Subject: Cable-driven arm for our pump housing lines

We are the automation team of a group of pump factories and build our own line equipment. We need a cable-driven robot arm with a gripper that takes housings off a conveyor and sets them in trays. We will build ten a year.

A housing weighs up to 2 kg and is 20 to 50 mm thick where it is held. Seen from the front, the working space is a circle 500 mm across, centred 450 mm above the floor. It begins 0.9 m in front of the frame and is 200 mm deep. The gripper must face straight ahead throughout. The conveyor runs through this space, so nothing of the rig may stand beside or behind it. We need six picks a minute over two shifts, indoors, at 5 to 35 °C.

Without its arm, the rig may be 1.8 m wide, 1.6 m high and 0.65 m deep. It stands on the floor unbolted and must not tip. Our hoist moves it between lines, so it may weigh 110 kg at most. The slings end in 10 mm pins.

The station gives 48 V DC, 40 A and 1,700 W, with a CAN pair from the line's controller. There is no compressed air. The rig works inside a fence whose gate switch and outside stop must act on it through two channels. It also needs its own stop button, 0.6 to 1.7 m above the floor. The arm must not drop when the power fails.

We aim at 22,000 dollars a rig for parts and labour. A small fabrication and machining shop will make it. There is no money for moulds or dies, and the shop cannot machine anything as large as a finished frame.

The designer's answer:

**From the working space to the arm's travel**

I put the arm's pivot in the front of the frame, 467 mm above the floor. The grip point lies 235 mm ahead of the head's centre. The frame's foremost screw head is 62 mm ahead of the pivot, so the head's centre must work 727 to 927 mm ahead of it. The space is centred 17 mm below the pivot, so its edge lies up to 267 mm off the axis. That asks for an arm length of √(927² + 267²) = 965 mm and a swing of atan(267/727) = 20°. I give 705 to 1,005 mm and 25°. The head must turn back by the same 20° to face ahead, and gets 30°.

At full reach the payload puts 2 × 9.81 × 1.24 = 24 N m on the pivot. Head and strut, estimated at 1.3 and 1.6 kg, bring this to about 45 N m.

**A strut that pushes, and six lines that pull**

Lines can only pull. A head with six freedoms therefore needs at least seven forces. Eight lines from a cage round the work would do it, but the cage would stand in the conveyor's way. So one strut pushes the head out of the frame, and six lines pull it back: two from the top and two from each side.

An electric screw strut would have to follow the six winches exactly or fight them. An air strut holds its force while the lines set its length. It costs a compressor, which then also works the jaws.

**A triangle of tube**

A rectangular face of 1.5 × 1.3 m takes 5.6 m of tube and still needs a diagonal. An equilateral triangle of 1.5 m side takes 4.5 m and holds its shape by itself. Two triangles stand 490 mm apart, joined by three cross tubes. The frame stands on four clamps and on a 9 mm foot under each low cross tube's front end. The feet reach 77 mm further forward than the clamps, as far as the foremost screw head.

The tube is 50 × 3 mm aluminium 6061-T6. At 8 bar the strut pushes with 588 mm² × 0.8 = 470 N. Three spokes carry this to the middles of the front tubes: 157 N × 1,500 / 4 = 59 N m each, or 12 MPa over 4,910 mm³. Steel tube of the same size would add 24 kg (10.6 m × 443 mm² × 5.15 g/cm³) to about 95 kg and break the hoist's limit.

**Winches inside 440 mm**

Two winches stand back to back in each low corner, between tubes 440 mm apart. With the gearbox inside the drum, the pair is 436 mm long over its guards. With each 83 mm gearbox between motor and drum, it would be about 600 mm.

All six winches have the same type of 200 W servo motor with brake and the same type of 20:1 gearbox. Each pulls 0.64 × 20 × 0.92 / 0.070 = 168 N, and twice that briefly. The brake alone would hold 2.5 × 20 / 0.070 = 714 N, but the 30 N m couplings limit the top winches to 429 N, and the 44 N m gearboxes limit the others to 629 N. The 3 mm line lies in one layer in a groove, so its radius stays 70 mm and the motor's absolute encoder gives its length.

Short drums run on a 70 mm bearing and the gearbox's shaft. The two long top drums have a second bearing in an end plate, and a bellows coupling keeps the gearbox's shaft free of their load.

**Leading the lines to the head**

Each line leaves through a sheave block that swivels into the line's plane. On a top block a 336 N pull square to the axis acts 78.5 mm from the front bearing's centre: 26.4 N m. A 12 mm spindle with a 5 mm bore sees about 160 MPa, a 10 mm one 290 MPa. So the top spindles are 12 mm and 42CrMo4. The side blocks are shorter and have 10 mm spindles of stainless 420. Keeper pins and guards stand 1 mm from each rim, so a slack 3 mm line cannot pass there.

Load cells read the two lower lines. The motors' current watches the other four, which saves four cells.

**Strut and hub**

The bore is 28 mm, with a 6 mm feed tube inside. At 6.5 bar this gives 588 × 0.65 - 25 N of seal drag = 357 N. Taken as a 16 mm rod with a 7 mm bore over its whole 1,005 mm, the strut would buckle at 5.8 kN.

The barrel is seamless tube, honed and hard anodised to 28 H8 for the O-rings. Jaw air passes through the hollow rod, so no hose hangs along the arm. A gimbal at each end keeps the head's tipping moments out of the strut. The hub needs no motor, because the lines turn it.

**Head and jaws**

The upper lines end on a 72 mm radius. The lower pair ends on a tab 110 mm below the centre, which keeps its lever when the head tips down. The payload asks 2 × 9.81 × 0.235 = 4.6 N m of head pitch, against an estimated 15 N m.

A 40 mm cylinder shuts the jaws with 656 N. Each jaw presses with 656 / 2 × 17 / 103 = 54 N on its rubber facing. The facings open to 67 mm at their narrow end.

**Making ten a year**

Without moulds or dies, the frame is sawn tube and laser-cut plate, welded. Drum barrels, sheaves and most strut pieces are turned. The cage and jaws are laser-sintered PA12, since their curves would be slow to mill. The finished frame cannot be machined, so its holes are made before welding, most screw holes in jigs. Loose pieces that span two welded ones, such as the floor, have 6.2 mm holes for their M5 screws, with 0.6 mm of play all round.

**Air, current and stops**

The compressor has a 6 L tank. Two outward strokes of 240 mm a pick use 12 × 588 mm² × 240 mm × 7.5, or about 13 L of free air a minute. Two bought box fans draw hall air through the bay.

Leads run under the floor and down one rear leg to the control box. Two stop channels open two contactors in series. The brakes then set, and a check valve on the strut shuts its air in.

**Building and servicing**

The frame is welded and painted first. Strut, floor units, control box and line guides follow, then the winches, built on the bench, and last the head. Each low winch is held by four screws from above and lifts out alone. It must come out for a new line, because the line is knotted inside the drum.

**Check against the brief**

- Working space: met for travel and angles. Line forces at its edges are to be tested. I estimate up to 160 N of the 168 N rated, and only 10.5 N in the slackest line.
- 2 kg payload: to be tested with those forces.
- 20 to 50 mm grip: the opening is met, with 67 mm. The hold is missed: on 50 mm the facings stand about 28° apart, and the lower jaw's bulb rises in front of its facing. So the bulb must be cut down below the facing, and both facings must tilt to lie flat on the housing. Their pivots have to be worked out, and a new stop for the shut jaws, which meet on the bulb.
- Clear conveyor space: met; only the arm and its lines enter it.
- Six picks a minute: 1.8 m of travel at 0.3 m/s plus gripping takes about 7 s of the 10 s, before starts and stops. The cycle at 5 and 35 °C, and the compressor's output over two shifts and at 35 °C, are to be tested.
- Size: met, about 1,600 mm wide, 1,391 mm high and 572 mm deep. The limits are 1,800, 1,600 and 650 mm.
- Tipping: met at rest, and with 150 N on the stop button at the rear. I allow that for a hasty hand, as the button latches at about 50 N. The arm and payload give 42 N m about the front feet. The rest, taken at mid-depth, gives 82 × 9.81 × 0.288 = 232 N m. So a push of (232 - 42) / 1.083 = 175 N on the button tips it forward. On the clamps alone, (170 - 46) / 1.083 = 114 N would do. Still longer feet would stand ahead of the frame and cost reach. A sudden stop of the arm doesn't tip the rig either: arm and payload carry under 2 J at full speed, and tipping takes at least 15 J.
- Mass: estimated at 85 kg, and 95 kg by a sum over the pieces. Either meets 110 kg; to be weighed.
- Slings: met for the pins, with four 10 mm eyes and a top lug with an M10 bolt. How level it hangs is to be tested. The eyes lie 74 mm above the floor, far below the centre of gravity, so on them alone the rig can tip over in its slings. How the top lug must keep it upright, and what lug and eyes then carry, has to be worked out.
- Supply: the 40 A are met by the sum, as the controller caps the six drives at 23 A together. The 1,700 W aren't shown yet. With fans, compressor and board the rig draws 23 + 2.6 + 9 + 0.3 = 34.9 A and 34.9 × 48 = 1,675 W. The 25 W left are only 2% of the drives' share, so the cap's error must be worked out and taken off the 23 A. A cap of 28 A would let the current reach 39.9 A, with nothing left for the compressor's start, and the power 39.9 × 48 = 1,915 W. The compressor is bought with a soft start within its 9 A, as 1,700 W leave only 0.5 A more. That start and the pace with the cap are to be tested.
- CAN pair: met, at the power inlet.
- Stops: gate switch and outside stop have a two-channel socket, and both channels cut drives, fans and compressor. The valve block is fed from the first channel alone, so for the air this is missed until its feed passes through both. The button is at 1,083 mm, between 600 and 1,700 mm: met.
- No drop on power loss: brakes and check valve provide for it; to be tested.
- Cost: not costed, so the 22,000 dollars aren't shown. Bought parts and the shop's hours have to be priced. One motor and gearbox type, laser-cut plate, two load cells and no moulds or dies serve it.

Still open: the small sheaves bend the line at only 13 times its diameter. A worn line can part and let the arm fall, so a bending test must set the number of picks after which the controller stops for new lines. If that is too few, the side lines need larger sheaves. The strut barrel's wall is 1 mm at its threads, but sees only 470 N / 97 mm² = 5 MPa there.

Next steps:

1. Redraw the jaws, as the model that follows doesn't have this change yet.
2. Find the lines' life.
3. Test the compressor's start and the pace on the first rig.
4. Feed the valve block through both channels, work out the slinging and the drives' cap, and price the rig.

All but the third hold up the release.

design.py (build123d, millimetres) builds the pieces and their assembly, and ends with product, the parts list, where each made piece names the folder of its shop programs. Its other words: bodies: what moves as one, the first standing still; joins: how the copies of a body hold; joints: a tree, each at 0 in the pose drawn; stops: copies that meet at the end of a range; loops: pins that close a linkage; couples: gears, screws, belts and cables; cables: drawn only; order: each copy with the way it comes from, and how far; show: about six seconds of the product at work; along: threaded on before the wire is fixed; carries: the load of its use; yearly: how many are made in a year; spec: the ratings, loads, sizes and flows of such a product; drives: what moves each axis; tools: tool points with their payload; tolerances: datums, sizes and fits that matter, by piece. Part 1 of 5:

FILE: design.py
"""Cable-driven robot arm rig: six winch lines steer a gripper head on an air strut, in a triangular tube frame."""
import functools
import math
from collections import namedtuple

from build123d import *


# ---------------------------------------------------------------- sizes: frame
SIDE, DEPTH = 1500, 490  # between tube centres
TUBE_D, TUBE_WALL = 50, 3
BASE_Z = 34  # the frame stands on its four eye clamps and two front feet
RISE = SIDE * math.sin(math.radians(60))
HUB_Z, APEX_Z, MID_Y = BASE_Z + RISE / 3, BASE_Z + RISE, DEPTH / 2
CROSS_LENGTH = DEPTH + TUBE_D
BAY = DEPTH - TUBE_D  # clear depth between the triangles
LEG_PORTS, LEG_PORT_D = (-365, 650), 24  # cable holes along the rear left leg
PLUG_DOME, PLUG_FLAT_D = 6, 34
PLUG_SPIGOT_D, CORNER_SPIGOT, APEX_SPIGOT = 43.8, 20, 45
VENT_Y = 425
WELD_VENT_D = 3  # lets the hot air out of a tube that its last weld would shut
RIVET_NUT_D, RIVET_NUT_HEAD, RIVET_NUT_LENGTH = 9, 0.5, 13  # M6
LEG_BOSS_D, LEG_BOSS_TOP, LEG_BOSS_UP = 40, 36, 58
SPOKE_D, SPOKE_START, SPOKE_CAP = 38, 68, 7
SPOKE_WALL, SPOKE_SPIGOT, SPOKE_VENT = 3, 8, 3
SLEEVE_D, SLEEVE_BORE, SLEEVE_LENGTH = 62, 50.2, 150
BOSS_D, BOSS_TOP = 44, 46
BOSS_RECESS_D, BOSS_RECESS = 30, 2
LUG_T, LUG_R, LUG_REACH = 10, 18, 52
LUG_Y, LUG_ANGLE = 178, 130
LUG_GAP, LUG_BUSH_BORE = 16, 10.2
BRACE_D, BRACE_WALL = 22, 2
BRACE_RUN, BRACE_ANGLE, BRACE_STOCK = 260, 30, (41, 280)
BRACE_VENT_X = 250  # on its underside
BRACE_SPAN = BRACE_RUN / math.cos(math.radians(BRACE_ANGLE))
GUSSET_T, APEX_GUSSET, LOW_GUSSET = 3, 292, 262
GUSSET_HOLE_D, GUSSET_HOLE_IN = 9, 40
STOP_DOWN, STOP_D = 200, 22.3  # IEC 60947-5-1 hole for a 22 mm stop button, under the rear gusset's tip
HUB_PLATE_SIDE, HUB_PLATE_T, HUB_BOLT_R = 210, 8, 50
BEARER_W, BEARER_T = 40, 10
BEARER_TOP, BEARER_X = 37, (-405, -180, 180, 405)
SADDLE_W, SADDLE_H, SADDLE_T = 20, 18, 1.5  # they carry the leads under the bearers
SADDLE_HALF, SADDLE_FOOT, SADDLE_SCREW_Y = 31.5, 46, 39.5
FLOOR_W, FLOOR_D, FLOOR_T = 806, 436, 2
FLOOR_HOLE_D, FLOOR_PITCH, FLOOR_ROWS = 10, 27, 13  # an even perforation
FLOOR_Z = BEARER_TOP + FLOOR_T
FLOOR_SCREW_Y, FLOOR_SCREW_IN = (45, 320), 12
DECK_X, DECK_T = (405, 700), 5
DECK_Z = BEARER_TOP + DECK_T
DECK_TONGUE = (722, 350)  # under the control box: how far out, and how long
RAIL_X, RAIL_TONGUE_X, RAIL_T = (60, 207), 135, 6
SHELF_Z = APEX_Z - TUBE_D - APEX_GUSSET * math.sin(math.radians(60))
CLAMP_W, CLAMP_R, CLAMP_GAP = 24, BASE_Z, 1
CLAMP_EAR_X, CLAMP_SCREW_X = 43, 35
BODY_EAR, CAP_EAR = 21, 12
CLAMP_EYE_Y, CLAMP_EYE_R = 46, 17
CLAMP_Y, CLAMP_ANGLE = (34, 432), 60
FRONT_FOOT_W, FRONT_FOOT_Y = 30, (-43, 28)  # from just behind the foremost screw head to just ahead of the clamp
EYE_BEARING = (10, 19, 9)  # ISO 12240-1 GE10
EDGE_BREAK = 0.3  # on the plates' cut edges; it isn't drawn
RING_PRESS, LEAD_IN = 0.03, 0.5  # bearing seats are so much under their rings, and chamfered

# ---------------------------------------------------------------- sizes: winches (z along the drum, 0 on the cheek's drum side)
AXIS_HEIGHT, BASE_T = 110, 4
PLATE_T, PLATE_W, PLATE_TOP = 8, 150, 22
PLATE_SCREW_X, BASE_SCREW_X = 55, 62
BASE_SCREW_Z, FAR_SCREW_Z = -49, 240
SHOE_W, SHOE_LENGTH, CHEEK_LIFT = 25, 140, 0.5  # a cheek is screwed to a square foot bar and stands clear of the base
SHOE_SCREW_X, SHOE_SCREW_Z, CHEEK_SCREW_X = (-61, -47, 47, 61), -23, (-30, 30)
GUARD_Z, END_Z, END_T = -98, 248, 12
END_HUMP, COVER_T, COVER_SCREW = 64, 4, (45, -20)
TOP_X, TOP_Y = 135, 163
LOW_X, LOW_HALF = 528, 120
TOP_Z, LOW_Z = SHELF_Z + BASE_T + AXIS_HEIGHT, DECK_Z + BASE_T + AXIS_HEIGHT
MOTOR_W, MOTOR_Z, BRAKE_Z = 80, -88, -32
MOTOR_SEAM_Z, MOTOR_SIDE_SCREW = -60, (22, -46)  # the drive's cover, and the y and z of a screw in each side
MOTOR_PILOT, MOTOR_PCD = 70, 90  # 80 mm servo frame
MOTOR_FLANGE_Z, MOTOR_WELL_D = -17, 9.5  # its screws go in from behind, down wells in its corners
SOCKET_Z, SOCKET_LENGTH, CABLE_HOLE_D = -68, 30, 16
GEAR_D, GEAR_FACE, GEAR_RATIO = 60, 79, 20
GEAR_PILOT, GEAR_PCD, GEAR_THREAD = 40, 52, 8  # 60 mm planetary gearbox
SHAFT_D, SHAFT_COLLAR = 14, 85  # the motor's shaft and the gearbox's
KEY_W, KEY_LENGTH, MOTOR_KEY_LENGTH, MOTOR_KEY_Z = 5, 25, 10, 6  # DIN 6885 keys
KEY_TOP, KEYWAY_TOP = 9, 9.3  # from the axis
DRUM_BEARING, END_BEARING = (70, 90, 10), (12, 32, 10)  # 61814 and 6201
MOUNT_FLANGE_D, MOUNT_FLANGE_T, MOUNT_END = 102, 5, 84
FLANGE_D, FLANGE_T = 210, 3
FLANGE_BORE, FLANGE_SCREW_R = 86, 56
BARREL_D, GROOVE_PITCH = 142, 8
BARREL_BORE, BARREL_SEAT = 131, 131.5
GROOVE_DEPTH, GROOVE_FLOOR, GROOVE_FLANKS = 2.5, 2, 60  # the line's helical groove
TIE_TURNS, TIE_D, TIE_MOUTH_D = 3, 4, 10  # the line passes a hole in the groove, and ends in a stitched stopper knot in the barrel
HUB_LIP, HUB_SPIGOT = 3, 11
DRIVE_BOSS_D, DRIVE_BOSS = 30, 29
HAND_HOLE_D, HAND_HOLE_R = 25, 35  # lightening holes; the line's end is drawn out through one to be knotted
DRUM_START, SHORT_DRUM, LONG_DRUM = 10, 104, 219  # between the flanges
EXTRA = LONG_DRUM - SHORT_DRUM
DRUM_SHAFT_D, END_WASHER_D, END_WASHER_T = 20, 18, 4
COUPLING_D, COUPLING_LENGTH, COUPLING_HUB = 40, 76, 28
END_BEARING_Z = END_Z + END_T - END_BEARING[2]
LINE_D = 3
LINE_R = BARREL_D / 2 - GROOVE_DEPTH + LINE_D / 2
BAR_W, BAR_T, BAR_SCREW = 20, 10, 5.5
BAR_LENGTH, POST_LENGTH = 160, 210
BAR_X, BAR_Y, KEEPER_BAR_Y, LOW_BASE_OUT = 84, (-59, 59), (-96, 96), 95

# ---------------------------------------------------------------- sizes: line guides
SHEAVE_BEARING, POST_BEARING, SHEAVE_PRESS = (8, 22, 7), (17, 30, 7), 0.01  # 608 and 6903 in M7 seats
Swivel = namedtuple("Swivel", "bearing flange span clip")  # its two bearings, their flanges, the mount's depth, and a DIN 6799 clip
SIDE_SWIVEL = Swivel((10, 19, 5), (21, 1), 25, (8, 16, 1))  # F6800
TOP_SWIVEL = Swivel((12, 24, 6), (26.5, 1.5), 50, (9, 18.5, 1.1))  # F6901
LARGE_R, SMALL_R = 30, 20  # pitch radii
SHEAVE_RIM, SHEAVE_W, GROOVE_ANGLE = 3, 9, 33
WEB_HOLE_D, WEB_HOLE_R, WEB_HOLE_COUNT = 4, 22, 12  # round a large sheave's web
FORK_W, FORK_SLOT = 18, 10.6
FORK_THROAT, FORK_HALF = 10, 10
LARGE_CHEEK_R, SMALL_CHEEK_R = 18, 13
KEEPER_GAP = 1  # between a sheave's rim and its keeper pin or guard: a slack line can't pass
KEEPER_D, KEEPER_ANGLE, KEEPER_LUG_R = 3, 75, 4.5
SHEAVE_PIN_HEAD_D, JAW_PIN_HEAD_D, PIN_HEAD = 15, 11, 3
SPINDLE_BORE, MOUNT_W = 5, 25
COLLAR_RISE, COLLAR_T = 1, 0.5  # bears on the inner ring alone
WEIGHT_D, WEIGHT_OFF, WEIGHT_LENGTH = 36, 8, 20  # balances a side block's sheave and fork about their swivel axis
BRIDGE_LENGTH, BRIDGE_H, BRIDGE_Y = 170, 30, (90, 166)
BRIDGE_SCREW_X, BRIDGE_SCREW_Y, CENTRE_POST_Y = 72, (-15, 15), 179
TOP_LINE_X, TOP_LINE_Z = 38, SHELF_Z - RAIL_T - BRIDGE_H / 2
WALL_X, WALL_T = 414, 4
WALL_H, WALL_LENGTH = 260, 430
WALL_FOOT, WALL_BEND_R = 32, 6
WALL_SCREW_X, WALL_SCREW_Y = 438, (-185, 0, 185)
LINE_WINDOW_D = 16  # a line passes the partition without touching it
CHANNEL_W, CHANNEL_H, CHANNEL_WALL = 50, 30, 5
CHANNEL_Z, CHANNEL_SCREWS = (210, 332), [(y, z) for y in (-6, 6) for z in (222, 288)]
CHANNEL_TIE_D, CHANNEL_TIE_Z = 5, 320  # a hole near the top of each flange
PACKER_T = 8
GUIDE_X, GUIDE_Y, GUIDE_D = WALL_X - PACKER_T - CHANNEL_W / 2, 242, 36
POST_NECK_D, POST_NECK_Z, POST_SEAMS = 30, 194, (112, 174, 184)
POST_BORE, POST_SLOT, POST_SEAT_Z, POST_FOOT_Z = 8.5, 3, 76, 66
CELL_W, CELL_LENGTH, CELL_PAD, CELL_Z = 20, 122, 12, 204
CELL_SCREW_Z, CELL_THREAD = (76, 112), 14
SIDE_TOE, SIDE_OFF = 9, 26  # how a side block is aimed, and stands off the partition
UPPER_SLOPE, LOWER_SLOPE = 9, 11  # of the lines on their way to the side blocks
UPPER_MOUNT_AT, UPPER_LINE_Y = (74, 204), 214  # y and z of the upper side block, and where its line leaves the drum
SIDE_SCREW = 7
GUARD_FLOOR, GUARD_WALL, GUARD_ARC, GUARD_CUT = 3, 3, 130, 10
RACE_BOSS_R, RACE_BOSS = 10.4, 2  # bears on the inner ring alone
STUB_BORE, STUB_PILOT = 13, 2
STUB_CAP_T, STUB_CAP_PILOT = 2, 2
STUB_TIP = POST_BEARING[2] / 2 - STUB_CAP_PILOT - 0.5
ARM_NOSE = 14  # the sheave arm's end; it stands ahead of the post, where the upper line leaves its drum square

# ---------------------------------------------------------------- sizes: hub and strut (z along the strut, 0 at the hub's centre)
HUB_Y, STRUT_PITCH, STRUT_LENGTH = 18, 4, 710
SWING, SWIVEL = 25, 30  # degrees each way at hub and head
STROKE, DRAWN_OUT = 300, 5
HOUSING_D, HOUSING_FRONT = 72, 12
HOUSING_FLANGE_D, HOUSING_FLANGE_T = 114, 5
GIMBAL_SEAT, GIMBAL_BORE, GIMBAL_W = 58, 42, 12
GIMBAL_PLAY, DOWEL_D = 0.2, 6
BALL_R, BALL_FLAT, BALL_PIN_FLOOR = (GIMBAL_BORE - GIMBAL_PLAY) / 2, 15, 12.5
STRUT_D, STRUT_BORE, BARREL_Z = 32, 28, (40, 606)
STRUT_BORE_FIT, STRUT_BORE_RA, STRUT_ANODISE_UM = "H8", 0.4, 25  # fit and roughness hold after hard anodising
STRUT_THREAD, STRUT_THREAD_PITCH = 30, 1  # its core clears the O-rings
STRUT_THREAD_LENGTH, STRUT_CORE_LENGTH, SEAL_LEAD_IN = 14, 17, 2.5
CAP_END, CAP_SEAL_Z, PORT_OFF, WAY_OFF = 70, 62, 10, 7
BORE_SEAL, SEAL_ROOT, SEAL_W = (23, 2.5), 23.6, 3.3  # O-ring and its groove
NECK_GROOVE = (30, 18, 26)  # diameter, from, to
HUB_BUFFER = (NECK_GROOVE[0], 7)  # a thick O-ring, bonded in it, meets the housing just beyond the swing
END_BUFFER_D, END_BUFFER_T = 26, 3  # rubber between piston and gland
GLAND_D, GLAND_END = 32, 650
BUSH_D, BUSH_Z, WIPER = 20, (620, 645), (22, 5)
ROD_D, ROD_BORE, ROD_NECK_D = 16, 7, 26
ROD_THREAD, ROD_PITCH = 12, 1.25
ROD_THREAD_LENGTH, ROD_CORE_D = 18, 10.8
ROD_RELIEF_D, ROD_RELIEF, ROD_SEAL_D = 10.2, (2, 4), 12.5  # groove (from, to) and seat of a 10 x 1.5 O-ring beyond each shoulder
ROD_LAND_D = 12.4  # between shoulder and groove, it keeps the O-ring behind the seat's lead-in
SOCKET_LEAD_IN, SOCKET_LEAD_ANGLE, SOCKET_BLEND = 1.5, 20, 1  # ISO 3601-2 lead-in, rounded into the seat
ROD_FLATS, ROD_FLAT_LENGTH = 14, 5  # for a spanner
ROD_Z = (BARREL_Z[1] - STRUT_THREAD_LENGTH - END_BUFFER_T - STROKE + DRAWN_OUT, GLAND_END + DRAWN_OUT)  # its shoulders
PISTON_D, PISTON_LENGTH = 27.7, 34
PISTON_SEAL_Z, BAND = -11, (25, -30, -24)
FEED_D, FEED_WALL, FEED_Z = 6, 1, (CAP_END - 12, 604)
FEED_SEAL_Z, FEED_SEAL_ROOT, FEED_SEAL_W = -26, 8.5, 2  # a closed groove in the piston, for the O-ring that slides on the feed tube
FITTING_LENGTH, CHECK_LENGTH, PILOT_PORT = 12, 30, (0, -13, 16)  # push-in fittings, and the strut's check valve
PILOT_TURN, PILOT_BEND_R = 120, 20  # the pilot port is locked so far from straight down: it and its hose clear the housing

# ---------------------------------------------------------------- sizes: head (z forward, y up, 0 at the ring's centre)
RING_R, RING_T = 78, 12
RING_STEP_R, RING_STEP = 71, 1.5
WINDOW_R, RING_SPOKE = (37, 55), 20
ANCHOR_R, TOP_ANCHOR, SIDE_ANCHOR = 72, 50, 38  # the upper lines' holes, in degrees above the level
CHIN_X, CHIN_Y, CHIN_R = 9, -110, 9  # the lower lobe is drawn out, so that its lines keep their lever when the head tips down
LINE_HOLE_D, LINE_MOUTH_R = 4, 3
KNOT_D, KNOT_DEPTH = 8, 7  # a line ends in a stitched stopper knot, sunk in the ring's front
HEAD_DOWEL = 20
SPOOL_AT, SPOOL_ANGLE, EAR_R = 86, 296, 10
SPOOL_D, SPOOL_CORE = 52, 36
SPOOL_W, SPOOL_FLANGE = 22, 4
CAGE_SCREWS = [(x * 62, y * 17) for x in (1, -1) for y in (1, -1)] + [(x * 14, 62) for x in (1, -1)]
ARM_H, STRAP_W, CAGE_EDGE_R = 54, 42, 1
FRONT_Z, HOOP_R, FRONT_TOP = (86, 94), (45, 53), 27
CUP_D, CUP_WALL = 80, 2
JAW_CYLINDER_W, JAW_CYLINDER_Z, JAW_CYLINDER_BOLTS = 52, 46, 20  # 40 mm compact cylinder
JAW_VENT = (14, 32, 56)  # breather of the spring's side
JAW_PORT = (-14, -32, 78)  # air to the rod's side shuts the jaws
LIMITER_D = 8  # steel sleeves take the clamping of the cylinder's screws
JAW_ROD_END, JAW_STROKE = 90, 6
PIVOT_Z, PIVOT_Y = 114, 17
JAW_W, JAW_BOSS_R, CHEEK_T = 20, 9.5, 4.5
TONGUE_W, CROSS_PIN_D, CROSS_PIN_Z = 6, 5, PIVOT_Z - JAW_STROKE / 2
LEVER_REACH, LEVER_END_Z, LEVER_END_R, LEVER_WEB = 23.5, (-12, 2), 8, 20  # a jaw's lever, from its pivot; a web ties it into the finger
# A jaw's sections: along, up, half width, half height.
UPPER_ROWS = [(0, 0, 8, 8), (16, 2, 9.5, 9), (40, 7, 11, 10), (68, 9, 11, 10), (95, 5, 10.5, 10), (112, -1, 9.5, 9), (124, -7, 8, 7.5)]
LOWER_ROWS = [(0, 0, 8, 8), (16, -2, 9.5, 10), (40, -6, 12, 12), (68, -7, 13, 13), (95, -4, 13, 13), (120, 1, 12.5, 12), (142, 6, 11, 11)]
PAD_R, PAD_Z = 9.5, (84, 130)
FACING_W, FACING_T, FACING_Z = 12, 3, (86, 120)  # rubber on both jaws
UPPER_SEAT_Y, LOWER_SEAT_Y = -15, 6  # from each jaw's pivot
BULB_R, BULB_AT = 22, (8, 144)
TOOL_Z = 235

# ---------------------------------------------------------------- sizes: fans and air supply
FAN_W, FAN_H, FAN_DEPTH = 330, 386, 148
FAN_X, FAN_Y, FAN_SCREW_X = 246, 365, 100
FAN_DUCT_R, FAN_HUB_R, FAN_BLADES = 153, 60, 4
FAN_MOUTH, FAN_SEAM_Y, FAN_CLIP = 60, (-50, 50), (26, 5)  # the inlet's depth, the shell's seams, and the clip below the upper one
PLINTH_H, PLINTH_DEPTH, FAN_SOCKET = 22, 90, 16
TANK_D, TANK_Y, TANK_Z = 155, (150, 490), 150
TANK_SEAM_D, TANK_SEAM_ANGLE = 4, 32  # the shell's weld bead, in degrees above the level
TANK_FEET, FOOT_H = [(x, y) for x in (-40, 40) for y in (190, 400)], 14
RISER, REGULATOR_Z, GAUGE_Z = (28, 458), 390, 262
FILTER_D, FILTER_Y, FILTER_Z = 30, 477, (295, 365)  # in the riser, it keeps the tank's water and rust from the valves
SWITCH_X, SWITCH_Z = (-66, -34), (190, 256)
PUMP_Z, PUMP_D = 324, 82
CRANK_Y, CRANK_LENGTH = (234, 342), 58
PUMP_TOP, PUMP_FOOT = 75, 45
PUMP_RIB_D, PUMP_RIB_ANGLES = 3, (-28, 28, 48)  # along each side of a crankcase, in degrees above the level
PUMP_NOSE_D, PIPE_D = 70, 13
PUMP_MOUNTS = [(x, y) for x in (-34, 34) for y in (CRANK_Y[0] - 12, CRANK_Y[1] + 12)]
PUMP_SCREWS = [(a * 18, y + b * 21) for y in CRANK_Y for a in (1, -1) for b in (1, -1)]
VALVE_AT, VALVE_SIZE, VALVE_SCREW_X = (88, 196), (56, 26, 56), (-20, 20)
VALVE_PORT_X, VALVE_PORT_Z = -8, (24, 37, 50)  # pilot, jaws and strut, on its back

# ---------------------------------------------------------------- sizes: control box, behind the left gusset
BOX_X, BOX_Y = -680, MID_Y  # its lid lifts off past the drums' flanges
BOX_W, BOX_LENGTH, BOX_H = 84, 360, 98
BOX_T, BOX_LIP, LID_SCREW_Y = 1.5, 18, 171
ENTRY = (0, 0, 60, 62)  # the leads' window: x, y, width, length
INLET, SAFETY_SOCKET, TOP_PORT, BOX_PORT_D = (19, 52), (-13, 52), (-20, 79), 20
BOARD_W, BOARD_LENGTH, BOARD_T = 76, 124, 1.6
BOARD_Y, BOARD_LIFT = -98, 8
BOARD_HOLES = [(x, y) for x in (-33, 33) for y in (-57, 57)]
BOARD_PLUGS = {"valves": (-18, 50), "right cell": (1, 50), "left cell": (15, 50), "supply": (-28, 38), "drives": (26, 38), "stop": (-16, -52),
               "outside": (0, -52), "coils": (19, -47)}
TERMINAL = ((0, 82), (62, 24, 84))  # place and size
CONTACTORS, CONTACTOR_SIZE = [(x, 135) for x in (19, -19)], (26, 28, 34)  # turned, with their feet fore and aft
OUTLET_D, OUTLET_LENGTH, OUTLET_PITCH, OUTLET_Z = 15, 18, 21, 30  # keyed plugs on a grid, with room for fingers
BOX_SCREWS = [(TERMINAL[0][0] + s * (TERMINAL[1][0] / 2 + 5), TERMINAL[0][1]) for s in (1, -1)]
BOX_SCREWS += [(x, y + s * (CONTACTOR_SIZE[0] / 2 + 5)) for x, y in CONTACTORS for s in (1, -1)] + [(0, -140)]

# ---------------------------------------------------------------- holes, shared with the drilling programs
PITCH = {3: 0.5, 4: 0.7, 5: 0.8, 6: 1, 8: 1.25, 10: 1.5}
CLEAR = {3: 3.4, 4: 4.5, 5: 5.5, 6: 6.6, 8: 9, 10: 11}
WIDE_CLEAR = 6.2  # for M5 screws that go into two welded pieces
SINK = {4: 9, 5: 11.2}  # ISO 10642 heads
UP, DOWN = (0, 0, 1), (0, 0, -1)
X, Y, Z = Vector(1, 0, 0), Vector(0, 1, 0), Vector(0, 0, 1)
Bore = namedtuple("Bore", "at along d depth tap tap_depth sink ream flat", defaults=(0, 0, 0, 0, False))


def drilled(at, along, d, depth, sink=0):
    return Bore(at, along, d, depth, sink=sink)


def sunk(at, along, m, depth):
    return Bore(at, along, CLEAR[m], depth, sink=SINK[m])


def tapped(at, along, m, depth):
    return Bore(at, along, round(m - PITCH[m], 1), depth + 3 * PITCH[m], m, depth)


def tapped_through(at, along, m, thickness):
    return tapped(at, along, m, thickness + 2.5 * PITCH[m])


def reamed(at, along, d, depth):
    return Bore(at, along, d, depth, ream=d)


def bored(at, d, depth):
    """A seat from above, with its lead-in."""
    return Bore(at, DOWN, d, depth, sink=d + 2 * LEAD_IN)


def coped(centre, along, d, depth):
    """A hole-saw cut that fits a tube's end to another tube."""
    return Bore(tuple(Vector(centre) - Vector(along) * depth / 2), along, d, depth, flat=True)


def polar(r, angle, z=0):
    return (r * math.cos(math.radians(angle)), r * math.sin(math.radians(angle)), z)


def bore(holes):
    """Cuts the holes from the part that is being built."""
    tools = []
    for h in holes:
        mouth = Plane(h.at, z_dir=h.along)
        tools.append(Solid.make_cylinder(h.d / 2, h.depth, mouth))
        if h.tap:
            tools.append(Solid.make_cylinder(h.tap / 2, h.tap_depth, mouth))
        if h.sink:
            tools.append(Solid.make_cone(h.sink / 2, h.d / 4, h.sink / 2 - h.d / 4, mouth))
    add(tools, mode=Mode.SUBTRACT)


def spin(*points, mode=Mode.ADD):
    """Revolves a half section (r, z) about z; a point with a third number is reached by an arc of that radius."""
    with BuildSketch(Plane.XZ) as half:
        with BuildLine():
            for a, b in zip(points, points[1:] + points[:1]):
                RadiusArc(a[:2], b[:2], b[2]) if len(b) > 2 else Line(a[:2], b[:2])
        make_face()
    revolve(half.sketch, Axis.Z, mode=mode)


def disc(d, z0, z1, at=(0, 0), mode=Mode.ADD):
    with Locations((*at, min(z0, z1))):
        Cylinder(d / 2, abs(z1 - z0), align=(Align.CENTER, Align.CENTER, Align.MIN), mode=mode)


def slab(x, y, z, mode=Mode.ADD):
    with Locations((min(x), min(y), min(z))):
        Box(abs(x[1] - x[0]), abs(y[1] - y[0]), abs(z[1] - z[0]), align=Align.MIN, mode=mode)


def rod(a, b, d, mode=Mode.ADD):
    way = Vector(b) - Vector(a)
    add(Solid.make_cylinder(d / 2, way.length, Plane(a, z_dir=way)), mode=mode)


def pipe(d, wall, start, end, plane=Plane.XY):
    with BuildSketch(plane.offset(start)) as section:
        Circle(d / 2)
        Circle(d / 2 - wall, mode=Mode.SUBTRACT)
    extrude(section.sketch, end - start)


def folded(points, t):
    """The section of a bent sheet from the corners of its right-hand face; the inside radius is t."""
    right = [Vector(p) for p in points]
    across = [(b - a).normalized().rotate(Axis.Z, 90) * t for a, b in zip(right, right[1:])]
    left = [right[0] + across[0], *(p + a + b for p, a, b in zip(right[1:], across, across[1:])), right[-1] + across[-1]]
    with BuildSketch() as section:
        Polygon(*right, *left[::-1], align=None)
        for p, q, a, b in zip(right[1:], left[1:], across, across[1:]):
            for corner, radius in zip((q, p) if a.cross(b).Z > 0 else (p, q), (t, 2 * t)):
                fillet(section.vertices().sort_by_distance(corner)[0], radius)
    return section.sketch


# ================================================================ frame
LONG_COPES = [coped((s * SIDE / 2, 0, 0), DOWN, TUBE_D, TUBE_D + 6) for s in (1, -1)]
LEG_HOLES = [drilled((x, 0, TUBE_D / 2), DOWN, LEG_PORT_D, 20) for x in LEG_PORTS]


def long_tube(holes):
    with BuildPart() as tube:
        pipe(TUBE_D, TUBE_WALL, -SIDE / 2, SIDE / 2, Plane.YZ)
        for s in (1, -1):
            split(bisect_by=Plane((s * SIDE / 2, 0, 0), z_dir=polar(1, 270 - s * 30)))
        bore(holes)
    return tube.part


def make_long_tube():
    return long_tube(LONG_COPES)


def make_cable_leg():
    return long_tube(LONG_COPES + LEG_HOLES)


CROSS_VENTS = [drilled(polar(TUBE_D / 2, a, s * MID_Y), polar(-1, a), WELD_VENT_D, TUBE_WALL + 3) for a in (240, 300) for s in (1, -1)]


def make_cross_tube():
    """A vent lies under each long tube's end, so that all of them breathe through the cable leg's ports."""
    with BuildPart() as tube:
        pipe(TUBE_D, TUBE_WALL, -CROSS_LENGTH / 2, CROSS_LENGTH / 2)
        bore(CROSS_VENTS)
    return tube.part


TOP_TUBE_HOLES = [drilled((0, TUBE_D / 2, s * MID_Y), (0, -1, 0), CLEAR[10], 9) for s in (1, -1)]
TOP_TUBE_HOLES += [drilled((0, TUBE_D / 2, MID_Y - VENT_Y), (0, -1, 0), RIVET_NUT_D, 9)]


def make_top_tube():
    with BuildPart() as tube:
        pipe(TUBE_D, TUBE_WALL, -CROSS_LENGTH / 2, CROSS_LENGTH / 2)
        bore(TOP_TUBE_HOLES)
    return tube.part


def domed_plug(d, spigot_d, spigot, dome, flat_d):
    spin((0, -spigot), (spigot_d / 2 - 1, -spigot), (spigot_d / 2, 1 - spigot), (spigot_d / 2, 0), (d / 2, 0), (d / 2, 1),
         (flat_d / 2, dome, -2 * dome), (0, dome))


CORNER_PLUG_HOLE = tapped((0, 0, PLUG_DOME), DOWN, 10, 17)
APEX_PLUG_HOLE = tapped((0, PLUG_SPIGOT_D / 2, -TUBE_D / 2), (0, -1, 0), 10, 20)


def make_corner_plug():
    with BuildPart() as plug:
        domed_plug(TUBE_D, PLUG_SPIGOT_D, CORNER_SPIGOT, PLUG_DOME, PLUG_FLAT_D)
        bore([CORNER_PLUG_HOLE])
    return plug.part


def make_blind_plug():
    with BuildPart() as plug:
        domed_plug(TUBE_D, PLUG_SPIGOT_D, CORNER_SPIGOT, PLUG_DOME, PLUG_FLAT_D)
    return plug.part


def make_apex_plug():
    with BuildPart() as plug:
        domed_plug(TUBE_D, PLUG_SPIGOT_D, APEX_SPIGOT, PLUG_DOME, PLUG_FLAT_D)
        bore([APEX_PLUG_HOLE])
    return plug.part


SPOKE_END = RISE / 3 - 14
SPOKE_COPE = coped((RISE / 3, 0, 0), (0, 1, 0), TUBE_D, SPOKE_D + 6)


def make_spoke():
    with BuildPart() as spoke:
        pipe(SPOKE_D, SPOKE_WALL, SPOKE_START, SPOKE_END, Plane.YZ)
        bore([SPOKE_COPE])
    return spoke.part


def make_spoke_cap():
    with BuildPart() as cap:
        domed_plug(SPOKE_D, SPOKE_D - 2 * SPOKE_WALL - 0.2, SPOKE_SPIGOT, SPOKE_CAP, 20)
        disc(SPOKE_VENT, -SPOKE_SPIGOT, SPOKE_CAP, mode=Mode.SUBTRACT)  # vents the spoke while it is welded
    return cap.part


BRACE_COPES = [coped(polar(55, BRACE_ANGLE), polar(1, BRACE_ANGLE), SLEEVE_D, 70), coped((BRACE_SPAN, 0, 0), polar(1, BRACE_ANGLE + 90), TUBE_D, 70)]
BRACE_VENT = drilled((BRACE_VENT_X, -BRACE_D / 2, 0), (0, 1, 0), WELD_VENT_D, BRACE_WALL + 3)


def make_brace():
    with BuildPart() as brace:
        pipe(BRACE_D, BRACE_WALL, *BRACE_STOCK, Plane.YZ)
        bore([*BRACE_COPES, BRACE_VENT])
    return brace.part


def make_top_sleeve():
    with BuildPart() as sleeve:
        h, r, R = SLEEVE_LENGTH / 2, SLEEVE_BORE / 2, SLEEVE_D / 2
        spin((r + 1, -h), (R - 1, -h), (R, 1 - h), (R, h - 1), (R - 1, h), (r + 1, h), (r, h - 1), (r, 1 - h))
    return sleeve.part


BOSS_FOOT = 20
BOSS_HOLE = tapped((0, 0, BOSS_TOP - BOSS_RECESS), DOWN, 10, 23)
BOSS_COPE = coped((0, 0, 0), (0, 1, 0), SLEEVE_D, BOSS_D + 6)


def make_sleeve_boss():
    with BuildPart() as boss:
        floor = BOSS_TOP - BOSS_RECESS
        spin((0, BOSS_FOOT), (BOSS_D / 2, BOSS_FOOT), (BOSS_D / 2, BOSS_TOP - 2), (BOSS_D / 2 - 2, BOSS_TOP), (BOSS_RECESS_D / 2, BOSS_TOP),
             (BOSS_RECESS_D / 2, floor), (0, floor))
        bore([BOSS_HOLE, BOSS_COPE])
    return boss.part


LEG_BOSS_FOOT = 16
LEG_BOSS_HOLES = [tapped_through((0, 0, LEG_BOSS_TOP), DOWN, 10, LEG_BOSS_TOP - LEG_BOSS_FOOT), coped((0, 0, 0), (1, 0, 0), TUBE_D, LEG_BOSS_D + 6)]


def make_leg_boss():
    with BuildPart() as boss:
        spin((0, LEG_BOSS_FOOT), (LEG_BOSS_D / 2, LEG_BOSS_FOOT), (LEG_BOSS_D / 2, LEG_BOSS_TOP - 4), (LEG_BOSS_D / 2 - 4, LEG_BOSS_TOP, -4),
             (0, LEG_BOSS_TOP))
        bore(LEG_BOSS_HOLES)
    return boss.part


def make_front_foot():
    """Welded under a cross tube's front end, it keeps a push on the stop button from tipping the rig; milled from 10 mm bar."""
    with BuildPart() as foot:
        slab((-FRONT_FOOT_W / 2, FRONT_FOOT_W / 2), FRONT_FOOT_Y, (0, BASE_Z - TUBE_D / 2))
    return foot.part


LUG_HOLE = drilled((LUG_REACH, 0, LUG_T), DOWN, 10.5, LUG_T + 4)


def make_sleeve_lug():
    with BuildPart() as lug:
        with BuildSketch():
            with Locations((LUG_REACH / 2, 0)):
                SlotCenterToCenter(LUG_REACH, 2 * LUG_R)
            Circle(SLEEVE_D / 2, mode=Mode.SUBTRACT)
        extrude(amount=LUG_T)
        bore([LUG_HOLE])
    return lug.part


def make_lug_bush():
    with BuildPart() as bush:
        spin((LUG_BUSH_BORE / 2, 0), (LUG_R - 1, 0), (LUG_R, 1), (LUG_R, LUG_GAP - 1), (LUG_R - 1, LUG_GAP), (LUG_BUSH_BORE / 2, LUG_GAP))
    return bush.part


def gusset(side, hole=0, button=False):
    """Its tip is at the origin and points to +y; hole: 1 or -1 for a tie-down hole in that corner."""
    h = side * math.sin(math.radians(60))
    with BuildPart() as plate:
        with BuildSketch() as outline:
            Polygon((0, 0), (-side / 2, -h), (side / 2, -h), align=None)
            fillet(outline.vertices(), 1.5)
            if hole:
                with Locations(Vector(hole * side / 2, -h) + Vector(polar(GUSSET_HOLE_IN, 90 + hole * 60))):
                    Circle(GUSSET_HOLE_D / 2, mode=Mode.SUBTRACT)
            if button:
                with Locations((0, -STOP_DOWN)):
                    Circle(STOP_D / 2, mode=Mode.SUBTRACT)
        extrude(amount=GUSSET_T)
    return plate.part


def make_apex_gusset():
    return gusset(APEX_GUSSET, -1)


def make_stop_gusset():
    return gusset(APEX_GUSSET, -1, button=True)


def make_left_gusset():
    return gusset(LOW_GUSSET, 1)


def make_right_gusset():
    return gusset(LOW_GUSSET)


HUB_PLATE_HOLES = [tapped_through(polar(HUB_BOLT_R, a, HUB_PLATE_T), DOWN, 6, HUB_PLATE_T) for a in range(0, 360, 90)]


def make_hub_plate():
    with BuildPart() as plate:
        with BuildSketch() as outline:
            RegularPolygon(HUB_PLATE_SIDE / math.sqrt(3), 3, rotation=30)
            fillet(outline.vertices(), 3)
            Circle(HOUSING_D / 2 + 0.5, mode=Mode.SUBTRACT)
        extrude(amount=HUB_PLATE_T)
        bore(HUB_PLATE_HOLES)
    return plate.part


BEARER_HOLES = [tapped_through((FLOOR_SCREW_IN, y - MID_Y, BEARER_T / 2), DOWN, 5, BEARER_T) for y in FLOOR_SCREW_Y]
BEARER_HOLES += [tapped_through((0, s * SADDLE_SCREW_Y, BEARER_T / 2), DOWN, 4, BEARER_T) for s in (1, -1)]


def make_bearer():
    with BuildPart() as bearer:
        Box(BEARER_W, BAY, BEARER_T)
        bore(BEARER_HOLES)
    return bearer.part


def make_cable_saddle():
    half = [(SADDLE_HALF, -SADDLE_H), (SADDLE_HALF, -SADDLE_T), (SADDLE_FOOT, -SADDLE_T)]
    with BuildPart() as saddle:
        extrude(Plane.YZ * folded([(-y, z) for y, z in half[::-1]] + half, SADDLE_T), SADDLE_W / 2, both=True)
        for s in (1, -1):
            disc(CLEAR[4], -SADDLE_T, 0, (0, s * SADDLE_SCREW_Y), Mode.SUBTRACT)
    return saddle.part


FLOOR_SCREWS = [(x - math.copysign(FLOOR_SCREW_IN, x), y) for x in BEARER_X for y in FLOOR_SCREW_Y]
FAN_SCREWS = [(s * FAN_X + x, FAN_Y + PLINTH_DEPTH / 2) for s in (1, -1) for x in (-FAN_SCREW_X, FAN_SCREW_X)]
VALVE_SCREWS = [(VALVE_AT[0] + x, VALVE_AT[1]) for x in VALVE_SCREW_X]
FAN_PORTS = [(s * FAN_X, FAN_Y + PLINTH_DEPTH / 2) for s in (1, -1)]  # for leads
CELL_PORTS = [(s * 372, 300) for s in (1, -1)]
PUMP_PORT, HOSE_PORT = (-100, sum(CRANK_Y) / 2), (-22, 45)
VALVE_HOSE_PORT = (VALVE_AT[0] + VALVE_PORT_X, MID_Y)
FLOOR_PORTS = [*FAN_PORTS, *CELL_PORTS, PUMP_PORT, HOSE_PORT, VALVE_AT, VALVE_HOSE_PORT]


def make_floor():
    fixings = [(p, WIDE_CLEAR) for p in FLOOR_SCREWS] + [(p, CLEAR[6]) for p in FAN_SCREWS + TANK_FEET] + [(p, CLEAR[4]) for p in VALVE_SCREWS]
    fixings += [(p, CABLE_HOLE_D) for p in FLOOR_PORTS]
    count = int(FLOOR_W / 2 / FLOOR_PITCH)
    pattern = [((i + row % 2 / 2) * FLOOR_PITCH, 44 + row * FLOOR_PITCH * math.sin(math.radians(60))) for row in range(FLOOR_ROWS)
               for i in range(-count, count + 1 - row % 2)]
    holes = fixings + [(p, FLOOR_HOLE_D) for p in pattern if all(math.dist(p, q) > d / 2 + 12 for q, d in fixings)]
    with BuildSketch() as outline:
        with Locations((0, MID_Y)):
            RectangleRounded(FLOOR_W, FLOOR_D, 3)
    with BuildPart() as floor:
        extrude(Face(outline.wire(), [Wire.make_circle(d / 2, Plane(p)) for p, d in holes]), FLOOR_T, UP, clean=False)
    return floor.part


BASE_SCREWS = [(x * BASE_SCREW_X, BASE_SCREW_Z) for x in (1, -1)]
SHOE_SCREWS = [(x, SHOE_SCREW_Z) for x in SHOE_SCREW_X]  # they pass the base, into deck or rail
LOW_BASE_SCREWS, LOW_SHOE_SCREWS = ([(x, s * (LOW_HALF - z)) for x, z in at for s in (1, -1)] for at in (BASE_SCREWS, SHOE_SCREWS))
LOW_CABLE_Y = LOW_HALF - SOCKET_Z
DECK_HOLES = [tapped_through((x, y, DECK_T), DOWN, 5, DECK_T)
              for x, y in [(LOW_X + x, y) for x, y in LOW_BASE_SCREWS + LOW_SHOE_SCREWS] + [(WALL_SCREW_X, y) for y in WALL_SCREW_Y]]
BOX_DECK_HOLES = [tapped_through((-BOX_X - x, MID_Y - BOX_Y - y, DECK_T), DOWN, 4, DECK_T) for x, y in BOX_SCREWS]


def deck(with_box):
    with BuildPart() as plate:
        with BuildSketch():
            with Locations((sum(DECK_X) / 2, 0)):
                RectangleRounded(DECK_X[1] - DECK_X[0], BAY, 3)
            if with_box:
                with Locations(((LOW_X + DECK_TONGUE[0]) / 2, 0)):
                    RectangleRounded(DECK_TONGUE[0] - LOW_X, DECK_TONGUE[1], 3)
            with Locations((LOW_X, 0)):
                RectangleRounded(110, 260, 15, mode=Mode.SUBTRACT)  # lightening window
                with Locations((0, LOW_CABLE_Y), (0, -LOW_CABLE_Y)):
                    Circle(CABLE_HOLE_D, mode=Mode.SUBTRACT)
            if with_box:
                with Locations((-BOX_X - ENTRY[0], MID_Y - BOX_Y - ENTRY[1])):
                    RectangleRounded(ENTRY[2], ENTRY[3], 4, mode=Mode.SUBTRACT)
        extrude(amount=DECK_T)
        bore(DECK_HOLES + BOX_DECK_HOLES * with_box)
    return plate.part


def make_right_deck():
    return deck(False)


def make_left_deck():
    return deck(True)


TOP_BASE_SCREWS = BASE_SCREWS + [(x * BASE_SCREW_X, FAR_SCREW_Z) for x in (1, -1)]
RAIL_SCREWS = [(TOP_X + x, TOP_Y + y) for x, y in TOP_BASE_SCREWS + SHOE_SCREWS]
RAIL_SCREWS += [(BRIDGE_SCREW_X, y) for b in BRIDGE_Y for off in BRIDGE_SCREW_Y for y in (b + off, DEPTH - b - off)]
RAIL_HOLES = [tapped_through((*p, RAIL_T), DOWN, 5, RAIL_T) for p in RAIL_SCREWS]


def make_shelf_rail():
    with BuildPart() as rail:
        with BuildSketch() as outline:
            with Locations(((RAIL_X[0] + RAIL_TONGUE_X) / 2, MID_Y)):
                Rectangle(RAIL_TONGUE_X - RAIL_X[0], DEPTH + GUSSET_T)
            with Locations((sum(RAIL_X) / 2, MID_Y)):
                Rectangle(RAIL_X[1] - RAIL_X[0], BAY - 70)
            fillet(outline.vertices(), 3)
            with Locations((TOP_X, 280)):
                RectangleRounded(80, 200, 15, mode=Mode.SUBTRACT)  # lightening window
            with Locations((TOP_X, TOP_Y + SOCKET_Z)):
                Circle(CABLE_HOLE_D, mode=Mode.SUBTRACT)
        extrude(amount=RAIL_T)
        bore(RAIL_HOLES)
    return rail.part


CLAMP_BODY_HOLES = [drilled((s * CLAMP_SCREW_X, BODY_EAR, CLAMP_W / 2), (0, -1, 0), CLEAR[6], BODY_EAR + 3) for s in (1, -1)]
CLAMP_CAP_HOLES = [tapped_through((s * CLAMP_SCREW_X, CLAMP_GAP / 2, CLAMP_W / 2), (0, 1, 0), 6, CAP_EAR + 1) for s in (1, -1)]
EYE_FLOOR, EYE_BORE = CLAMP_W - 13, 15
EYE_SEAT = bored((0, CLAMP_EYE_Y, CLAMP_W), EYE_BEARING[1] - RING_PRESS, CLAMP_W - EYE_FLOOR)


def clamp_outline(ear, eye):
    """Half of a split clamp for the 50 mm tube, open toward -y."""
    with BuildSketch() as outline:
        Circle(CLAMP_R)
        Rectangle(2 * CLAMP_EAR_X, 2 * ear)
        if eye:
            with Locations((0, CLAMP_EYE_Y)):
                Circle(CLAMP_EYE_R)
        fillet([v for v in outline.vertices() if v.Y > 5 and abs(math.hypot(v.X, v.Y) - CLAMP_R) < 0.01], 5.5)
        fillet([v for v in outline.vertices() if v.Y > 5 and abs(abs(v.X) - CLAMP_EAR_X) < 0.01], 2)
        Circle(TUBE_D / 2, mode=Mode.SUBTRACT)
        with Locations((0, CLAMP_GAP / 2)):
            Rectangle(100, 50, align=(Align.CENTER, Align.MAX), mode=Mode.SUBTRACT)
    return outline.sketch


def make_eye_clamp():
    with BuildPart() as clamp:
        extrude(clamp_outline(BODY_EAR, True), CLAMP_W)
        disc(EYE_BORE, 0, CLAMP_W, (0, CLAMP_EYE_Y), Mode.SUBTRACT)
        bore([EYE_SEAT, *CLAMP_BODY_HOLES])
    return clamp.part


def make_clamp_cap():
    with BuildPart() as cap:
        extrude(clamp_outline(CAP_EAR, False), CLAMP_W)
        bore(CLAMP_CAP_HOLES)
    return cap.part


# ================================================================ winches
MOTOR_BOLTS = [polar(MOTOR_PCD / 2, a)[:2] for a in range(45, 360, 90)]
GEAR_BOLTS = [polar(GEAR_PCD / 2, a)[:2] for a in range(0, 360, 90)]
MOUNT_BOLTS = [polar(MOTOR_PCD / 2, a)[:2] for a in (20, 160, 270)]
FLANGE_BOLTS = [polar(FLANGE_SCREW_R, a)[:2] for a in range(90, 450, 120)]


def foot_holes(t):
    return [tapped((s * PLATE_SCREW_X, -AXIS_HEIGHT, t / 2), (0, 1, 0), 4, 14) for s in (1, -1)]


def upright(hump=0, lift=0):
    """A winch plate's outline about the drum's axis, with a square hump round it."""
    with BuildSketch() as outline:
        with Locations((0, lift - AXIS_HEIGHT)):
            Rectangle(PLATE_W, AXIS_HEIGHT + PLATE_TOP - lift, align=(Align.CENTER, Align.MIN))
        if hump:
            RectangleRounded(hump, hump, 6)
        fillet([v for v in outline.vertices() if abs(v.Y - PLATE_TOP) < 0.01], 3)
    return outline.sketch


CHEEK_SEAT = bored((0, 0, PLATE_T), MOTOR_PILOT, PLATE_T)  # 70 mm pilot of an 80 mm servo frame
CHEEK_SCREWS = [(x, SHOE_W / 2 - AXIS_HEIGHT) for x in CHEEK_SCREW_X]
CHEEK_HOLES = [tapped_through((*p, PLATE_T), DOWN, m, PLATE_T) for at, m in ((MOTOR_BOLTS + MOUNT_BOLTS, 5), (CHEEK_SCREWS, 6)) for p in at]


def make_motor_cheek():
    with BuildPart() as cheek:
        extrude(upright(MOTOR_W + 2, CHEEK_LIFT), PLATE_T)
        bore([CHEEK_SEAT, *CHEEK_HOLES])
    return cheek.part


SHOE_HOLES = [drilled((x, SHOE_W - AXIS_HEIGHT, z), (0, -1, 0), WIDE_CLEAR, SHOE_W + 3) for x, z in SHOE_SCREWS]

SHOE_HOLES += [drilled((*p, -PLATE_T - SHOE_W), UP, CLEAR[6], SHOE_W + 3) for p in CHEEK_SCREWS]


def make_cheek_foot():
    """Holds a cheek square. Its screws go in from above, so each low winch lifts out alone."""
    with BuildPart() as foot:
        slab((-SHOE_LENGTH / 2, SHOE_LENGTH / 2), (-AXIS_HEIGHT, SHOE_W - AXIS_HEIGHT), (-PLATE_T, -PLATE_T - SHOE_W))
        bore(SHOE_HOLES)
    return foot.part


def make_motor_guard():
    with BuildPart() as guard:
        extrude(upright(), PLATE_T)
        disc(10, 0, PLATE_T, mode=Mode.SUBTRACT)  # shows the drive's status lamp
        bore(foot_holes(PLATE_T))
    return guard.part


COVER_SCREWS = [(s * COVER_SCREW[0], COVER_SCREW[1]) for s in (1, -1)]
END_SEAT = bored((0, 0, END_T), END_BEARING[1], END_BEARING[2])  # the 6201 is shut in by the cover, and locates the drum
END_BORE = END_BEARING[1] - 5
END_PLATE_HOLES = [tapped_through((*p, END_T), DOWN, 4, END_T) for p in COVER_SCREWS]


def make_end_plate():
    with BuildPart() as plate:
        extrude(upright(END_HUMP), END_T)
        disc(END_BORE, 0, END_T, mode=Mode.SUBTRACT)
        bore([END_SEAT, *END_PLATE_HOLES, *foot_holes(END_T)])
    return plate.part


def make_end_cover():
    with BuildPart() as cover:
        extrude(upright(END_HUMP), COVER_T)
        disc(END_BORE, 0, COVER_T, mode=Mode.SUBTRACT)
        for p in COVER_SCREWS:
            disc(CLEAR[4], 0, COVER_T, p, Mode.SUBTRACT)
    return cover.part


PLATE_MIDDLES = (GUARD_Z + PLATE_T / 2, END_Z + END_T / 2)
TOP_BASE_HOLES = [sunk((s * PLATE_SCREW_X, z, 0), UP, 4, BASE_T + 2) for z in PLATE_MIDDLES for s in (1, -1)]
LEFT_BASE_HOLES = [sunk((s * PLATE_SCREW_X, e * (LOW_HALF - PLATE_MIDDLES[0]), 0), UP, 4, BASE_T + 2) for e in (-1, 1) for s in (1, -1)]
LEFT_BASE_HOLES += [sunk((BAR_X, y + s * BAR_SCREW, 0), UP, 4, BASE_T + 2) for y in BAR_Y + KEEPER_BAR_Y for s in (1, -1)]
RIGHT_BASE_HOLES = LEFT_BASE_HOLES[2:]  # the right front motor has no guard


def base(x, y, screws, shoes, cables, sinks):
    with BuildPart() as plate:
        with BuildSketch():
            with Locations((sum(x) / 2, sum(y) / 2)):
                RectangleRounded(x[1] - x[0], y[1] - y[0], 2)
            with Locations(screws):
                Circle(CLEAR[5] / 2, mode=Mode.SUBTRACT)
            with Locations(shoes):
                Circle(WIDE_CLEAR / 2, mode=Mode.SUBTRACT)
            with Locations([(0, c) for c in cables]):
                Circle(CABLE_HOLE_D / 2, mode=Mode.SUBTRACT)
        extrude(amount=BASE_T)
        bore(sinks)
    return plate.part


def make_top_base():
    return base((-PLATE_W / 2, PLATE_W / 2), (GUARD_Z - 2, END_Z + END_T + COVER_T), TOP_BASE_SCREWS, SHOE_SCREWS, [SOCKET_Z], TOP_BASE_HOLES)


def low_base(sinks):
    half = LOW_HALF - GUARD_Z + 2
    return base((-PLATE_W / 2, LOW_BASE_OUT), (-half, half), LOW_BASE_SCREWS, LOW_SHOE_SCREWS, [LOW_CABLE_Y, -LOW_CABLE_Y], sinks)


def make_right_base():
    return low_base(RIGHT_BASE_HOLES)


def make_left_base():
    return low_base(LEFT_BASE_HOLES)


BAR_HOLES = [tapped((0, s * BAR_SCREW, 0), UP, 4, 14) for s in (1, -1)]


def guide_bar(length):
    with BuildPart() as bar:
        slab((-BAR_T / 2, BAR_T / 2), (-BAR_W / 2, BAR_W / 2), (0, length))
        bore(BAR_HOLES)
    return bar.part


def make_guide_bar():
    return guide_bar(BAR_LENGTH)


def make_centre_post():
    return guide_bar(POST_LENGTH)


MOUNT_HOLES = [sunk((*p, MOUNT_FLANGE_T), DOWN, 5, MOUNT_FLANGE_T + 3) for p in MOUNT_BOLTS]
MOUNT_HOLES += [drilled((*p, MOUNT_END), DOWN, CLEAR[5], MOUNT_END - GEAR_FACE + 3) for p in GEAR_BOLTS]


def make_bearing_tube():
    """Stands in the drum: it holds the gearbox inside, and outside the drum's bearing, which is free to float."""
    pilot, seat, room, nose = (MOTOR_PILOT - 0.05) / 2, (DRUM_BEARING[0] - 0.02) / 2, GEAR_D / 2 + 0.5, (GEAR_PILOT + 0.03) / 2
    shoulder, seat_end, neck = DRUM_START - 0.5, DRUM_START + DRUM_BEARING[2] + 4, DRUM_BEARING[0] / 2 - 0.5
    with BuildPart() as tube:
        spin((room + 0.5, -3), (pilot - 0.5, -3), (pilot, -2.5), (pilot, 0), (MOUNT_FLANGE_D / 2, 0), (MOUNT_FLANGE_D / 2, MOUNT_FLANGE_T),
             (neck + 3, MOUNT_FLANGE_T), (neck + 3, shoulder), (seat, shoulder), (seat, seat_end), (neck, seat_end + 1), (neck, MOUNT_END - 1),
             (neck - 1, MOUNT_END), (nose, MOUNT_END), (nose, GEAR_FACE + 0.5), (nose + 0.5, GEAR_FACE), (room, GEAR_FACE), (room, -2.5))
        bore(MOUNT_HOLES)
    return tube.part


HUB_FIT = (BARREL_SEAT + 0.08) / 2  # pressed into the barrel; the drive hub's spigot is knurled for the torque
HUB_T = HUB_LIP + HUB_SPIGOT
IDLE_HUB_HOLES = [tapped_through((*p, 0), UP, 4, HUB_T) for p in FLANGE_BOLTS]
DRIVE_HUB_HOLES = [tapped_through((*p, 0), DOWN, 4, HUB_T) for p in FLANGE_BOLTS]
DRIVE_HUB_HOLES += [drilled(polar(HAND_HOLE_R, a), DOWN, HAND_HOLE_D, HUB_T + 3) for a in range(0, 360, 60)]


def make_idle_hub():
    seat = (DRUM_BEARING[1] - RING_PRESS) / 2
    with BuildPart() as hub:
        spin((seat + 0.5, 0), (BARREL_D / 2, 0), (BARREL_D / 2, HUB_LIP), (HUB_FIT, HUB_LIP), (HUB_FIT, HUB_T - 1), (HUB_FIT - 0.5, HUB_T),
             (seat - 2.5, HUB_T), (seat - 2.5, DRUM_BEARING[2]), (seat, DRUM_BEARING[2]), (seat, 0.5))
        bore(IDLE_HUB_HOLES)
    return hub.part


def make_drive_hub():
    eye, boss = (SHAFT_D + 0.02) / 2, DRIVE_BOSS_D / 2
    with BuildPart() as hub:
        spin((eye, 0), (BARREL_D / 2, 0), (BARREL_D / 2, -HUB_LIP), (HUB_FIT, -HUB_LIP), (HUB_FIT, 1 - HUB_T), (HUB_FIT - 0.5, -HUB_T),
             (boss, -HUB_T), (boss, -DRIVE_BOSS), (eye + 0.5, -DRIVE_BOSS), (eye, 0.5 - DRIVE_BOSS))
        slab((0, KEYWAY_TOP), (-KEY_W / 2, KEY_W / 2), (-DRIVE_BOSS, 0), Mode.SUBTRACT)  # DIN 6885 keyway
        bore(DRIVE_HUB_HOLES)
    return hub.part


BARREL_SEAT_DEPTH = HUB_SPIGOT + 2


SHORT_BARREL, LONG_BARREL = SHORT_DRUM - 2 * HUB_LIP, LONG_DRUM - 2 * HUB_LIP
SHORT_TIE, LONG_TIE = (drilled((BARREL_D / 2, 0, turns * GROOVE_PITCH), (-1, 0, 0), TIE_D, (BARREL_D - BARREL_BORE) / 2 + 3, TIE_MOUTH_D)
                       for turns in (TIE_TURNS, round(LONG_BARREL / GROOVE_PITCH) - TIE_TURNS))


def barrel_tube(length):
    seat, inside, deep = BARREL_SEAT / 2, BARREL_BORE / 2, BARREL_SEAT_DEPTH
    with BuildPart() as tube:
        spin((seat + 0.5, 0), (BARREL_D / 2, 0), (BARREL_D / 2, length), (seat + 0.5, length), (seat, length - 0.5), (seat, length - deep),
             (inside, length - deep - 1), (inside, deep + 1), (seat, deep), (seat, 0.5))
    return tube.part


def barrel(length, tie, left=False):
    """The line lies in one layer in a helical groove, which crosses +x at z = 0; its end goes in by a chamfered hole in the groove's floor."""
    root, over = BARREL_D / 2 - GROOVE_DEPTH, GROOVE_DEPTH + 0.5
    flare = GROOVE_FLOOR / 2 + over * math.tan(math.radians(GROOVE_FLANKS / 2))
    with BuildPart() as turn:
        with BuildLine() as helix:
            Helix(GROOVE_PITCH, GROOVE_PITCH, root, lefthand=left)
        with BuildSketch(Plane.XZ):
            Polygon((root, -GROOVE_FLOOR / 2), (root + over, -flare), (root + over, flare), (root, GROOVE_FLOOR / 2), align=None)
        sweep(path=helix.line, is_frenet=True)
    with BuildPart() as tube:
        add(barrel_tube(length), rotation=(0, 0, 90))
        for k in range(-1, math.ceil(length / GROOVE_PITCH) + 1):
            add(Pos(0, 0, k * GROOVE_PITCH) * turn.part, mode=Mode.SUBTRACT, clean=False)
        bore([tie])
    return tube.part


def make_right_barrel():
    return barrel(SHORT_BARREL, SHORT_TIE, left=True)


def make_left_barrel():
    return barrel(SHORT_BARREL, SHORT_TIE)


def make_long_barrel():
    return barrel(LONG_BARREL, LONG_TIE)


FLANGE_HOLES = [drilled((*p, FLANGE_T), DOWN, CLEAR[4], FLANGE_T + 2, SINK[4] - 0.6) for p in FLANGE_BOLTS]
FLANGE_PROUD = 0.3  # the heads stand so far above the thin flange


def make_drum_flange():
    with BuildPart() as flange:
        with BuildSketch():
            Circle(FLANGE_D / 2)
            Circle(FLANGE_BORE / 2, mode=Mode.SUBTRACT)
        extrude(amount=FLANGE_T)
        bore(FLANGE_HOLES)
    return flange.part


DRUM_END = DRUM_START + SHORT_DRUM
SHAFT_SHOULDER, SHAFT_END = SHAFT_COLLAR + EXTRA, END_BEARING_Z + END_BEARING[2] - 0.5
KEY_Z = SHAFT_COLLAR + DRIVE_BOSS / 2
COUPLING_END = SHAFT_COLLAR + COUPLING_LENGTH
SHAFT_START, COUPLING_KEY_Z = COUPLING_END - COUPLING_HUB, COUPLING_END - COUPLING_HUB / 2
SHAFT_END_HOLE = tapped((0, 0, SHAFT_END), DOWN, 5, 12)


def key_slot(z, length, out, tight=0):
    with BuildSketch(Plane.YZ.offset(KEY_TOP - KEY_W)) as slot:
        with Locations((0, z)):
            SlotOverall(length, KEY_W - tight, rotation=90)
    return extrude(slot.sketch, out, mode=Mode.PRIVATE)


def make_drum_shaft():
    """Carries a long drum's far end. A bellows coupling drives it, so the drum runs on its own two bearings alone."""
    r, journal, R, step = (SHAFT_D - 0.01) / 2, (END_BEARING[0] - 0.01) / 2, DRUM_SHAFT_D / 2, DRUM_END + EXTRA - 0.5
    with BuildPart() as shaft:
        spin((0, SHAFT_START), (r - 0.5, SHAFT_START), (r, SHAFT_START + 0.5), (r, COUPLING_END), (R, COUPLING_END), (R, SHAFT_SHOULDER),
             (r, SHAFT_SHOULDER), (r, step - 1), (journal, step), (journal, SHAFT_END - 0.5), (journal - 0.5, SHAFT_END), (0, SHAFT_END))
        add([key_slot(z, KEY_LENGTH, 4) for z in (COUPLING_KEY_Z, KEY_Z + EXTRA)], mode=Mode.SUBTRACT)
        bore([SHAFT_END_HOLE])
    return shaft.part


def make_shaft_spacer():
    with BuildPart() as spacer:
        pipe(END_WASHER_D, (END_WASHER_D - END_BEARING[0] - 0.1) / 2, 0, END_BEARING_Z - DRUM_END - EXTRA)
    return spacer.part
